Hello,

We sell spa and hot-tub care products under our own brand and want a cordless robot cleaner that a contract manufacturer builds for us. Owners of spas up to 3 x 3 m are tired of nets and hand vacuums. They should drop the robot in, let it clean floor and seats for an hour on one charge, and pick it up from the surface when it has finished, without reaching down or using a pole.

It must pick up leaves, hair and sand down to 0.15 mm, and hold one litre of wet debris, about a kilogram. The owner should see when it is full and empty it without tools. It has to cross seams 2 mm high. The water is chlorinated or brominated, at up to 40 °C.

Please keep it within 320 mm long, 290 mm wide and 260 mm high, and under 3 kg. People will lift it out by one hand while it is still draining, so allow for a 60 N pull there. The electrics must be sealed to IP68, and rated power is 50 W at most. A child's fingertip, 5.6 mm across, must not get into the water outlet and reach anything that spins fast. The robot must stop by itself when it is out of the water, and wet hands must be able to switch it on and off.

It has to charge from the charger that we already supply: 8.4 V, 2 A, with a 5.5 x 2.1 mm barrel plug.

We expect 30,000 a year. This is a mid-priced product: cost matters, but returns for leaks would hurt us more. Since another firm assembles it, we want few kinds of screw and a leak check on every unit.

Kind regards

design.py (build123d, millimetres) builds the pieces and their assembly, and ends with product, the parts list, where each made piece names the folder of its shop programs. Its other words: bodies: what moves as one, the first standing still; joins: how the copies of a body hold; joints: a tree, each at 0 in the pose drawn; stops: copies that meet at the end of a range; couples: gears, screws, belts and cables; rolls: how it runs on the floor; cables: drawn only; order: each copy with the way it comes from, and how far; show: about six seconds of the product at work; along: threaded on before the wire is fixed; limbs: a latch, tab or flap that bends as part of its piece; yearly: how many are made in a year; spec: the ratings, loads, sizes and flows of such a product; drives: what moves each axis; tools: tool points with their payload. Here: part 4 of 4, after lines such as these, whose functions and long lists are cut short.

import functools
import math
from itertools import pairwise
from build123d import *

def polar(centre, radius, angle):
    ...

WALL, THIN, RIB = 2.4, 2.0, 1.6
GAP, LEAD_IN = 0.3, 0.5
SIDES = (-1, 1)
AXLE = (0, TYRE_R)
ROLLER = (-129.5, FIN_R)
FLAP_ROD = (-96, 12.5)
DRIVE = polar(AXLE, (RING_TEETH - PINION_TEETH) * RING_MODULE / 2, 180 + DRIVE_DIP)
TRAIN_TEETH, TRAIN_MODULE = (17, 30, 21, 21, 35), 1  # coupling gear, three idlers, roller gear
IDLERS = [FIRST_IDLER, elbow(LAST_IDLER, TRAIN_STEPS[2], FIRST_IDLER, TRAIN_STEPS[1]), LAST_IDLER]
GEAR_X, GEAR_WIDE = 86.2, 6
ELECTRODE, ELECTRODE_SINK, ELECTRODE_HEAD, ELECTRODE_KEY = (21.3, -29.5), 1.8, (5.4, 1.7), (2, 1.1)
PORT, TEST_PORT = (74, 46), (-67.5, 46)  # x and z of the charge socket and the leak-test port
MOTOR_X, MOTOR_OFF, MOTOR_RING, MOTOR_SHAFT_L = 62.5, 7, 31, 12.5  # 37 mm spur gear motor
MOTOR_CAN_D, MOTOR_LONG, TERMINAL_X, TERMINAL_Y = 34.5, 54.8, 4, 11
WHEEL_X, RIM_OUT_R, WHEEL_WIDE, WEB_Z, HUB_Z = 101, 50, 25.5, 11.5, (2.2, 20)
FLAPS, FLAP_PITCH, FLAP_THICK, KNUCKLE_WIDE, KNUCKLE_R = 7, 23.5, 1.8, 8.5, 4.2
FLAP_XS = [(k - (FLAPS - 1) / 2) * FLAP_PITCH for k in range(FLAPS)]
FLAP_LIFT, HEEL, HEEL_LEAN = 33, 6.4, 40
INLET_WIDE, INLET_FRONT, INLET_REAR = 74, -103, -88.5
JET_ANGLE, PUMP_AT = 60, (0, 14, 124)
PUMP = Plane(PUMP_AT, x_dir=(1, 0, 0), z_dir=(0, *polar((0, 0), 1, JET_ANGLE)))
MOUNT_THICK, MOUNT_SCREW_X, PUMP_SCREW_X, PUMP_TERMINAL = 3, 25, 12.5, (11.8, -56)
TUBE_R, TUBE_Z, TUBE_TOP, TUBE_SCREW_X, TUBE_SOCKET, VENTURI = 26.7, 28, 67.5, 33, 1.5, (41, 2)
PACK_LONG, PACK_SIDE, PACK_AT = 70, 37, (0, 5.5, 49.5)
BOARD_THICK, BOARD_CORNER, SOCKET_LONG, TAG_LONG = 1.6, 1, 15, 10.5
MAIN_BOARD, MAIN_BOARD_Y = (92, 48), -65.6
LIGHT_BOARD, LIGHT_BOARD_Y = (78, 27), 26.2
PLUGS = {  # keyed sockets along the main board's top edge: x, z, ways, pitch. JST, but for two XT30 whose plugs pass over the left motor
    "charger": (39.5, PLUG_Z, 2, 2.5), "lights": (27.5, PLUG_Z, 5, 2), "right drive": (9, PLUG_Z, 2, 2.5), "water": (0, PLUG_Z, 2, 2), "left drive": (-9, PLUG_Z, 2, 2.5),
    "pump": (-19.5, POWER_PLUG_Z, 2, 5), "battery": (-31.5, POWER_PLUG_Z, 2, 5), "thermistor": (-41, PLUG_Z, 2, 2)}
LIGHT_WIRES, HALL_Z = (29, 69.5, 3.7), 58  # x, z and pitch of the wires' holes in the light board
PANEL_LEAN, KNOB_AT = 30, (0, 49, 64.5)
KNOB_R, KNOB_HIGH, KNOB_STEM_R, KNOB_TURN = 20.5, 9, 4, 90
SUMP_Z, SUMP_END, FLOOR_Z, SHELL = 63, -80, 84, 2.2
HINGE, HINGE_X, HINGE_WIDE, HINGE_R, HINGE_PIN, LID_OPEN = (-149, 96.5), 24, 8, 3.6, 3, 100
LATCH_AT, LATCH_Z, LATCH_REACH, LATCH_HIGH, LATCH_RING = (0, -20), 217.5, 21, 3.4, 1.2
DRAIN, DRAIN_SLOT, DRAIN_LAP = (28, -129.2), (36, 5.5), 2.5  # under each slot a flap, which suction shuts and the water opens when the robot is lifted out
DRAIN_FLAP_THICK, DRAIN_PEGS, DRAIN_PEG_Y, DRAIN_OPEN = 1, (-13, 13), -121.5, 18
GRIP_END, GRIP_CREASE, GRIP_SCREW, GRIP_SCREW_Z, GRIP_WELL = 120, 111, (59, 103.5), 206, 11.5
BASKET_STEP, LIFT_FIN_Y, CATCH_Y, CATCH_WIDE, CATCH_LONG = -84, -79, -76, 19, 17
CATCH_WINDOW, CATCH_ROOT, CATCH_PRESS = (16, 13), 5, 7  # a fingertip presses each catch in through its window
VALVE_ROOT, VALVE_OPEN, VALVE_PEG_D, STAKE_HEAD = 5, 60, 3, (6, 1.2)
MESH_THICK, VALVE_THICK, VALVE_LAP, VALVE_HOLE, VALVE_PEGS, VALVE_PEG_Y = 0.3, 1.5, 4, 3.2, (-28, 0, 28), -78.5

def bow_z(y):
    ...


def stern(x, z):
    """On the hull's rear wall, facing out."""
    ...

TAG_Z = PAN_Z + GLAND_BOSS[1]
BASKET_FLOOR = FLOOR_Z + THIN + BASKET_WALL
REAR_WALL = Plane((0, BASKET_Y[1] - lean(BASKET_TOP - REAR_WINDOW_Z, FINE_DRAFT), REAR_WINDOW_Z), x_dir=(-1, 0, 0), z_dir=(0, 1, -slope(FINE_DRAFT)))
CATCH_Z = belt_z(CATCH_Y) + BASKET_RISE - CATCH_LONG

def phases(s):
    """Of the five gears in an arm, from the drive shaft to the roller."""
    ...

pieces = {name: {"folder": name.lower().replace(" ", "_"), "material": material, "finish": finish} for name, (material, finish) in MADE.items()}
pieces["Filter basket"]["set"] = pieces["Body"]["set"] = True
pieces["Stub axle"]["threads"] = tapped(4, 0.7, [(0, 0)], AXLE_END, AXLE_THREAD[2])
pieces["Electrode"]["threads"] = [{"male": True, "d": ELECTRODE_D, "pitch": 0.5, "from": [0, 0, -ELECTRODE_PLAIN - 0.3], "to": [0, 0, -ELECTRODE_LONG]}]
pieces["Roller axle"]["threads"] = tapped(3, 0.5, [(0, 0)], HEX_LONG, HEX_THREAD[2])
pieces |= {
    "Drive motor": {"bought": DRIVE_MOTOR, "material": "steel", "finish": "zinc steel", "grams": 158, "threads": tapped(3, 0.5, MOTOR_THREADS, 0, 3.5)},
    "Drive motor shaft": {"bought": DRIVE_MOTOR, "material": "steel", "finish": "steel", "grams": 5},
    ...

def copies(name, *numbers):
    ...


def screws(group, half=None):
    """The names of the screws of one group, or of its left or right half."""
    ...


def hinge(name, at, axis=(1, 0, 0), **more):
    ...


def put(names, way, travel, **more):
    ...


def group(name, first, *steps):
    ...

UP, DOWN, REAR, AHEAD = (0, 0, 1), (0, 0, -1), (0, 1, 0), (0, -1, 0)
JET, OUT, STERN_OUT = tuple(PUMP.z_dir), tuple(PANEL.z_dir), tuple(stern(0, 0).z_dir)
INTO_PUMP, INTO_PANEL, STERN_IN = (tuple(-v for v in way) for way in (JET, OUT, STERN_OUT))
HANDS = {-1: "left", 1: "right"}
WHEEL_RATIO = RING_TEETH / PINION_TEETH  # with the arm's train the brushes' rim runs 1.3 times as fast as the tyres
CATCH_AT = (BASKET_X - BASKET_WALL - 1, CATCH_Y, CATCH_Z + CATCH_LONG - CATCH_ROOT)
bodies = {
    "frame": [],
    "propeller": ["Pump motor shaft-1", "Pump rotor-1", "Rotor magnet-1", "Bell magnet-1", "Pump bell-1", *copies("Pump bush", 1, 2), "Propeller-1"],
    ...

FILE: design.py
joints = [
    hinge("propeller", PUMP_AT, INTO_PUMP),  # it pumps when it turns clockwise, seen from the outlet
    hinge("knob", KNOB_AT, OUT, range=[-KNOB_TURN, 0], holds_by=["Knob ring-1", "Knob-1"]),
    hinge("latch", (*LATCH_AT, LATCH_Z), UP, holds_by=["Latch ring-1", "Latch-1"]),
    hinge("lid", (0, *HINGE), range=[0, LID_OPEN], after={"latch": 90}, holds_by="hand"),
    {"name": "filter", "type": "slide", "on": "frame", "moves": "filter", "at": [0, BASKET_STEP, FLOOR_Z], "axis": UP, "range": [0, 110], "comes_out": True, "holds_by": "hand", "after": {"latch": 90, "lid": LID_OPEN}},
    {"name": "filter top", "type": "slide", "on": "filter", "moves": "filter top", "at": [0, CATCH_Y, CATCH_Z + CATCH_LONG], "axis": UP, "range": [0, 36], "comes_out": True, "holds_by": "hand",
     "after": {"latch": 90, "lid": LID_OPEN, "left catch": CATCH_PRESS, "right catch": CATCH_PRESS}},
    {"name": "socket cap", "type": "slide", "on": "frame", "moves": "socket cap", "at": list(stern(*PORT).origin), "axis": STERN_OUT, "range": [0, 20], "loose": True},
    *[hinge(f"flap {k + 1}", (x, *FLAP_ROD), range=[0, FLAP_LIFT], holds_by="load") for k, x in enumerate(FLAP_XS)],  # they hang on their stops until a bump lifts them
]
stops = [
    *[{"joint": "knob", "at": at, "between": ["Knob rotor-1", "Rear panel-1"]} for at in (-KNOB_TURN, 0)],
    *[{"joint": "lid", "at": at, "between": ["Lid-1", "Body-1"]} for at in (0, LID_OPEN)],
    {"joint": "filter", "at": 0, "between": ["Filter basket-1", "Body-1"]},
    {"joint": "filter top", "at": 0, "between": ["Filter top-1", "Filter basket-1"]},
    *[{"joint": f"flap {k + 1}", "at": at, "between": [f"Flap-{k + 1}", "Inlet frame-1"]} for k in range(FLAPS) for at in (0, FLAP_LIFT)],
]
# Glue on a screw or nut is thread-locker, and a mesh's weld is the frame's plastic melted into the cloth
joins = [
    ["Propeller pin-1", "Hull cover-1", "press"], ["Heat spreader-1", "Pump motor-1", "glue"], ["Pump rotor-1", "Pump motor shaft-1", "glue"], ["Rotor magnet-1", "Pump rotor-1", "glue"],
    ["Bell magnet-1", "Pump bell-1", "glue"], ["Bell magnet-1", "Rotor magnet-1", "magnet"], ["Propeller-1", "Pump bell-1", "press"],
    *[[pump_screw, "Pump motor-1", "glue"] for pump_screw in copies("Pump motor screw", 1, 2)],
    ["Switch magnet-1", "Knob rotor-1", "glue"], ["Battery pad-1", "Battery-1", "glue"],
    ["Test port cap-1", "Hull-1", "glue"], ["Socket nut-1", "Charge socket-1", "glue"], ["Left trim-1", "Body-1", "press"], ["Right trim-1", "Body-1", "press"],
    ["Rear mesh-1", "Filter basket-1", "weld"], ["Filter basket-1", "Check flap-1", "stake"],
]
couples = []
# The propeller takes 0.058 N m and passes 8 cubic metres an hour. The vanes turn its jet of 2.5 N to 80 degrees: 2.46 N down, against 1.08 N of lift,
# and 0.43 N forward, which the wheels hold from a friction of 0.31. The controller limits the motor to 9 A, which is its peak
drives = [{"joint": "propeller", "by": ["Pump motor-1", "Pump motor shaft-1"], "rated": 0.06, "peak": 0.15, "speed": 3500 * 6}]
motors, running_gear, wheels = [], [], []
for n, s in enumerate(SIDES, 1):
    hand, out = HANDS[s], (s, 0, 0)
    fin_wheel, arm_cover, guard = (f"{hand.title()} {name}-1" for name in ("fin wheel", "arm cover", "wheel guard"))
    train = [f"Coupling gear-{n}", f"Large idler-{n}", f"Small idler-{n}", f"Small idler-{n + 2}", f"Roller gear-{n}"]
    shafts = [f"{hand} {name}" for name in ("drive", "idler 1", "idler 2", "idler 3", "roller")]
    bodies[f"{hand} wheel"] = [f"{name}-{n}" for name in ("Wheel", "Tyre", "Wheel cap")]
    bodies[shafts[0]] = [f"{name}-{n}" for name in ("Drive motor shaft", "Magnet carrier", "Drive magnet", "Magnet cap", "Coupling gear", "Drive shaft", "Pinion")] + [f"Drive magnet-{n + 2}"]
    bodies |= {shaft: [gear] for shaft, gear in zip(shafts[1:4], train[1:4])}
    bodies[shafts[4]] = [f"{name}-{n}" for name in ("Roller axle", "E-clip", "Roller core", "Brush", "Roller gear", "Fin hub", "Fin screw")] + [fin_wheel]
    joints += [hinge(f"{hand} wheel", (s * WHEEL_X, *AXLE)), *[hinge(shaft, (s * GEAR_X, *at)) for shaft, at in zip(shafts, [DRIVE, *IDLERS, ROLLER])]]
    couples += [{"follows": shafts[0], "drive": f"{hand} wheel", "ratio": WHEEL_RATIO, "between": [f"Pinion-{n}", f"Wheel-{n}"]},
                *[{"follows": shafts[k + 1], "drive": shafts[k], "ratio": -TRAIN_TEETH[k] / TRAIN_TEETH[k + 1], "between": [train[k + 1], train[k]]} for k in range(4)]]
    # the magnets set the rating: they slip at 0.2 N m, under what the motor gives, and the work asks a fifth of that
    drives.append({"joint": f"{hand} wheel", "by": [f"Drive motor-{n}", f"Drive motor shaft-{n}"], "rated": 0.45, "peak": 0.9, "speed": 100 * 6 / WHEEL_RATIO})
    joins += [[f"{a}-{n}", b if b[-1].isdigit() else f"{b}-{n}", how] for a, b, how in (
        ("Stub axle", "Hull-1", "press"), ("Light pipe", "Hull-1", "glue"), ("Drive bush", arm_cover, "press"), ("Pivot cap", "Flap rod-1", "press"), ("Hinge pin", "Body-1", "press"),
        ("Wall washer", "Hull-1", "glue"), ("Drive washer", "Hull-1", "glue"), ("Pump bush", "Pump bell-1", "press"),
        ("Drive magnet", "Magnet carrier", "snap"), ("Drive magnet", f"Drive magnet-{n + 2}", "magnet"), ("Magnet cap", "Coupling gear", "weld"),
        ("Coupling gear", "Drive shaft", "press"), ("Pinion", "Drive shaft", "press"), ("Brush", "Roller core", "press"), ("E-clip", "Roller axle", "snap"), ("Fin hub", fin_wheel, "overmould"),
        ("Tyre", "Wheel", "press"), ("Wheel cap", "Wheel", "press"), ("Top mesh", "Filter top-1", "weld"), ("Fin screw", "Roller axle", "glue"), ("Axle screw", "Stub axle", "glue"))]
    motor_screws = copies("Motor screw", 3 * n - 2, 3 * n - 1, 3 * n)
    joins += [["Body-1", f"Drain flap-{n}", "stake"], [f"Drive magnet-{n + 2}", train[0], "press"], *[[motor_screw, f"Drive motor-{n}", "glue"] for motor_screw in motor_screws]]
    motors += [
        {"put": [f"Wall washer-{n}"], "path": [[-10 * s, 0, 0], [0, 0, 50]]}, put(f"Drive washer-{n}", out, 15),
        group(f"{hand} motor", [f"Drive motor-{n}", f"Drive motor shaft-{n}"], put(f"Motor bracket-{n}", out, 30), put(motor_screws, out, 20),
              group(f"{hand} carrier", f"Magnet carrier-{n}", put(f"Drive magnet-{n}", (-s, 0, 0), 15)), put(f"@{hand} carrier", out, 20)),
        put(f"@{hand} motor", UP, 70), put(screws("brackets", s), UP, 55)]
    running_gear += [
        group(f"{hand} roller", f"Roller core-{n}", put(f"Brush-{n}", out, 75)), put(f"@{hand} roller", AHEAD, 60), put(f"Roller axle-{n}", out, 115),
        put(f"E-clip-{n}", (0, *polar((0, 0), -1, phases(s)[4])), 45), put(train[4], out, 40),
        group(f"{hand} coupling", train[0], put(f"Drive magnet-{n + 2}", (-s, 0, 0), 15), put(f"Magnet cap-{n}", (-s, 0, 0), 10), put(f"Drive shaft-{n}", out, 20)),
        put(f"@{hand} coupling", out, 35), *[put(gear, out, 20) for gear in train[1:4]],
        group(f"{hand} arm cover", arm_cover, put(f"Drive bush-{n}", (-s, 0, 0), 30)), put(f"@{hand} arm cover", out, 40), put(screws("arm covers", s), out, 20),
        group(f"{hand} fin wheel", f"Fin hub-{n}", put(fin_wheel, out, 25)), put(f"@{hand} fin wheel", out, 25), put(f"Fin screw-{n}", out, 25)]
    wheels += [
        put(guard, out, 35), put(screws("guards", s), out, 30), put(f"Pinion-{n}", out, 15), put(f"Wheel-{n}", out, 30),
        put(f"Axle washer-{n}", out, 15), put(f"Axle screw-{n}", out, 20), put(f"Wheel cap-{n}", out, 15), put(f"Tyre-{n}", out, 30)]

order = [
    {"put": ["Hull-1"]}, put("Stub axle-1", (-1, 0, 0), 25), put("Stub axle-2", (1, 0, 0), 25),
    group("electrodes", "Belly plate-1", put(copies("Electrode", 1, 2), DOWN, 20), put(copies("Electrode seal", 1, 2), UP, 15)), put("@electrodes", DOWN, 20),
    put(copies("Solder tag", 1, 2), UP, 65), put(copies("Electrode nut", 1, 2), UP, 65),
    put(copies("Light pipe", 1, 2), STERN_OUT, 15), put("Socket seal-1", STERN_OUT, 10), put("Charge socket-1", STERN_OUT, 25), {"put": ["Socket nut-1"], "path": [[15 * v for v in STERN_IN], [0, 0, 45]]},
    *motors, put("Battery-1", UP, 55), put("Battery pad-1", UP, 20), put("Main board-1", UP, 60), put("Light board-1", UP, 40), put("Gasket-1", UP, 10),
    group("pump motor", ["Pump motor-1", "Pump motor shaft-1"], put("Pump mount-1", JET, 25), put(copies("Pump motor screw", 1, 2), JET, 20), put("Heat spreader-1", INTO_PUMP, 60),
          put("Pump rotor-1", JET, 20), put("Rotor magnet-1", JET, 20)),
    group("cover", "Hull cover-1", put("Propeller pin-1", JET, 15), put("@pump motor", INTO_PUMP, 110), put(screws("pump mount"), INTO_PUMP, 85)),
    put("@cover", UP, 25), put(screws("cover"), UP, 60), put("Test port cap-1", STERN_OUT, 20),
    put("Inlet frame-1", DOWN, 70), put(screws("inlet frame", -1), (-1, 0, 0), 20), put(screws("inlet frame", 1), (1, 0, 0), 20), put("Roller support-1", UP, 60),
    put(copies("Flap", *range(1, FLAPS + 1)), DOWN, 25), put("Flap rod-1", (1, 0, 0), 185), put("Pivot cap-1", (-1, 0, 0), 15), put("Pivot cap-2", (1, 0, 0), 15),
    *running_gear,
    put("Thrust washer-1", JET, 30), group("wet rotor", "Pump bell-1", put("Pump bush-1", INTO_PUMP, 35), put("Bell magnet-1", INTO_PUMP, 20), put("Propeller-1", JET, 20), put("Pump bush-2", JET, 10)),
    group("body", "Body-1", put(["Left trim-1", "Right trim-1"], DOWN, 15), put(copies("Drain flap", 1, 2), DOWN, 20)),
    {"put": ["@body"], "path": [[0, 0, 45], [90 * v for v in JET]]}, put(copies("Body screw", 1, 2), UP, 40),
    group("panel", "Rear panel-1", put("Knob ring-1", OUT, 15), put("Knob-1", OUT, 25), group("switch", "Knob rotor-1", put("Switch magnet-1", OUT, 10)), put("@switch", INTO_PANEL, 15), put(screws("knob"), INTO_PANEL, 20)),
    put("@panel", REAR, 40), put(copies("Corner screw", 1, 2), DOWN, 50), put("Socket cap-1", STERN_OUT, 20),
    put("@wet rotor", JET, 50), put("Thrust tube-1", JET, 45), put(screws("tube"), JET, 50), put(copies("Float", 1, 2), UP, 70),
    {"put": ["Hood-1"], "path": [[24 * v for v in JET], [0, 0, 80]]}, put(screws("hood"), UP, 100),
    group("handle", "Handle-1", put("Grip-1", DOWN, 25), put(screws("grip"), DOWN, 30)), put("@handle", UP, 150), put(screws("handle"), DOWN, 45),
    *wheels,
    group("filter", "Filter basket-1", put("Rear mesh-1", tuple(REAR_WALL.z_dir), 10), put("Check flap-1", UP, 100), group("filter top", "Filter top-1", put(copies("Top mesh", 1, 2), UP, 30)), put("@filter top", UP, 55)),
    put("@filter", UP, 140), put("Lid-1", (0, *polar((0, 0), 1, 100)), 110), put("Hinge pin-1", (-1, 0, 0), 20), put("Hinge pin-2", (1, 0, 0), 20),
    put("Latch ring-1", UP, 15), put("Latch-1", UP, 15), put("Latch washer-1", UP, 15), put(screws("latch"), UP, 20),
]


def lead(d, colour, plug, pin, start, way, *via):
    """A wire from a terminal, which it leaves that way, to one pin of a plug on the main board."""
    x, z, ways, pitch = PLUGS[plug]
    end = Vector(x + ((ways + 1) / 2 - pin) * pitch, MAIN_BOARD_Y + BOARD_THICK, z)
    points = [Vector(start), *map(Vector, via), end + Vector(0, 12, 0), end]
    heads = [Vector(way), *((b - a).normalized() + (c - b).normalized() for a, b, c in zip(points, points[1:-2], points[2:])), Vector(AHEAD), Vector(AHEAD)]
    return {"d": d, "finish": f"{colour} plastic", "through": [["frame", list(p), list(h.normalized())] for p, h in zip(points, heads)]}


# Rails:  7.4 V from the 2S2P pack (protection board; slow fuse 7 A), 5 A in work. The controller ramps the pump up and holds it under 9 A;
#         jammed at full voltage it would draw 15 A, which opens the fuse. 3.3 V, 30 mA from a regulator on the main board;
#         8.4 V 2 A from the charger's socket, through a fuse and a two-way switch that the controller opens when the pack is full or hot;
#         a resistor across that switch wakes a pack whose protection has cut out.
# Loads:  pump motor, 4 A, with its own thermal cut-out: 28 A MOSFET with flyback diode and shunt, plug "pump";
#         drive motors, 0.5 A each: two bridges that limit at 1.3 A, plugs "left drive" and "right drive".
# Inputs: gyro and accelerometer on the main board; the current of each motor; two water electrodes, plug "water"; the pack's thermistor, plug "thermistor";
#         the knob's Hall switch, plug "lights", which also feeds both lamps.
# Stop:   the knob switches the rail of all three motors by a MOSFET, without the controller. The controller stops them when the electrodes are dry,
#         a motor stalls or the pack is hot or flat. There are no brakes or encoders.
SLACK = [(9, -43), (9.5, -29), *[polar((0, -21), 9.5, a) for a in range(0, 181, 45)], (-9.5, -29), (-9, -46)]  # a loop in the tower, so that the cover lifts to reach the pump's plug
cables = []
for k, (d, colour, plug, pin) in enumerate(((2, "black", "battery", 1), (2, "red", "battery", 2), (1, "white", "thermistor", 1), (1, "white", "thermistor", 2))):
    y = 3 * k - 3
    cables.append(lead(d, colour, plug, pin, (-PACK_LONG / 2, y, 57), (-1, 0, 0), (-46 - y, -11, 60), (-39 - y, -30, 68)))
for pin, (s, colour) in enumerate(((1, "black"), (-1, "red")), 1):
    hand, x = f"{HANDS[s]} drive", ELECTRODE[0] - TAG_LONG
    loop = [PUMP.from_local_coords((s * 25, *at)) for at in SLACK]
    over = [(12, -27, 73), (-8, -33, 71)] if s > 0 else [(-23, -29, 71)]
    cables += [
        lead(2, colour, "pump", pin, PUMP.from_local_coords((s * PUMP_TERMINAL[0], 0, PUMP_TERMINAL[1])), (s, 0, 0), *loop, *over),
        lead(1.2, "blue", "water", pin, (s * x, ELECTRODE[1], TAG_Z + 0.3), (-s, 0, 0.3), (s * 2.5, -31.5, 29), (s, -34, 46), (s, -38, 61)),
        lead(1.4, "red" if s > 0 else "black", "charger", pin, stern(*PORT).from_local_coords((2 * s, 0, -SOCKET_LONG)), STERN_IN, (PORT[0] - 7 + 2 * s, 7, 50), (55 + 1.5 * s, -12, 65), (46 + 1.3 * s, -32, 68)),
        lead(1.4, "red", hand, 1.5 - s / 2, (s * TERMINAL_X, DRIVE[0] + TERMINAL_Y, DRIVE[1] + MOTOR_OFF), UP, (s * 5.5, -26, 62), (s * 8.5, -36, 66.8)),
        lead(1.4, "black", hand, 1.5 + s / 2, (s * TERMINAL_X, DRIVE[0] - TERMINAL_Y, DRIVE[1] + MOTOR_OFF), UP, (s * 5.2, -45.5, 58))]
for pin, colour in enumerate(("red", "yellow", "green", "white", "black"), 1):
    (x, z, pitch), near = LIGHT_WIRES, PLUGS["lights"][0] + 2 * (3 - pin)
    cables.append(lead(1, colour, "lights", pin, (x + pitch * (3 - pin), LIGHT_BOARD_Y, z), AHEAD, (x + pitch * (3 - pin), 5, z), (near, -34, 67.5)))

product = {
    "name": "Cordless spa-cleaning robot",
    "yearly": 30000,
    "pieces": pieces, "bodies": bodies, "joins": joins, "joints": joints, "stops": stops, "couples": couples, "drives": drives, "cables": cables, "order": order,
    "limbs": [{"name": "check flap", "of": "Check flap-1", "box": [[-INLET_WIDE, -INLET_WIDE, -1], [INLET_WIDE, -VALVE_ROOT, 2]],
               "at": [0, VALVE_PEG_Y - VALVE_ROOT, BASKET_FLOOR + VALVE_THICK], "axis": [-1, 0, 0], "range": [0, VALVE_OPEN]},
              *[{"name": f"{HANDS[s]} drain", "of": f"Drain flap-{n}", "box": [[-DRAIN_SLOT[0], -DRAIN_SLOT[0], -1], [DRAIN_SLOT[0], -STAKE_HEAD[0] / 2 - GAP, 2]],
                 "at": [s * DRAIN[0], DRAIN_PEG_Y - STAKE_HEAD[0] / 2 - GAP, SUMP_Z - DRAIN_FLAP_THICK], "axis": [1, 0, 0], "range": [0, DRAIN_OPEN]} for n, s in enumerate(SIDES, 1)],
              *[{"name": f"{HANDS[s]} catch", "of": "Filter top-1", "box": [[s * CATCH_AT[0] - 4, CATCH_Y - (CATCH_WIDE + 1) / 2, CATCH_Z - 2 * CATCH_WINDOW[1]], [s * CATCH_AT[0] + 4, CATCH_Y + (CATCH_WIDE + 1) / 2, CATCH_AT[2]]],
                 "at": [s * CATCH_AT[0], *CATCH_AT[1:]], "axis": [0, s, 0], "range": [0, CATCH_PRESS]} for s in SIDES]],
    "rolls": {"along": AHEAD, "wheels": [["left wheel", "Tyre-1"], ["right wheel", "Tyre-2"]]},
    "tools": [{"on": "Filter basket-1", "at": [0, BASKET_STEP, 120], "payload_kg": 1}],  # a litre of wet debris
    "show": [
        {"move": {"knob": -KNOB_TURN}, "seconds": 0.6},
        {"light": True, "seconds": 0.2},
        {"move": {"roll": 250, "propeller": 2160, "check flap": VALVE_OPEN, "flap 3": 18, "flap 4": FLAP_LIFT, "flap 5": 18}, "seconds": 2.5, "steady": True},
        {"move": {"knob": 0, "latch": 90, "check flap": 0, "flap 3": 0, "flap 4": 0, "flap 5": 0}, "seconds": 0.6},
        {"move": {"lid": LID_OPEN}, "seconds": 1},
        {"move": {"filter": 100}, "seconds": 1},
    ],
    "spec": {"size": [255, 280, 230], "grams": 2650, "volts": 7.4, "watts": 50, "ip": 68, "run_hours": 1,
             "flows": [{"of": "water", "bar": 0.05, "in": [20, -108, 12], "out": list(PUMP.from_local_coords((21, 0, TUBE_TOP - 1))), "open": {"check flap": VALVE_OPEN}, "bore": 10}],
             "loads": [{"on": "Grip-1", "newtons": 60, "way": UP, "at": [0, GRIP_SCREW[1], bow_z(GRIP_SCREW[1]) - THIN]}]},
}
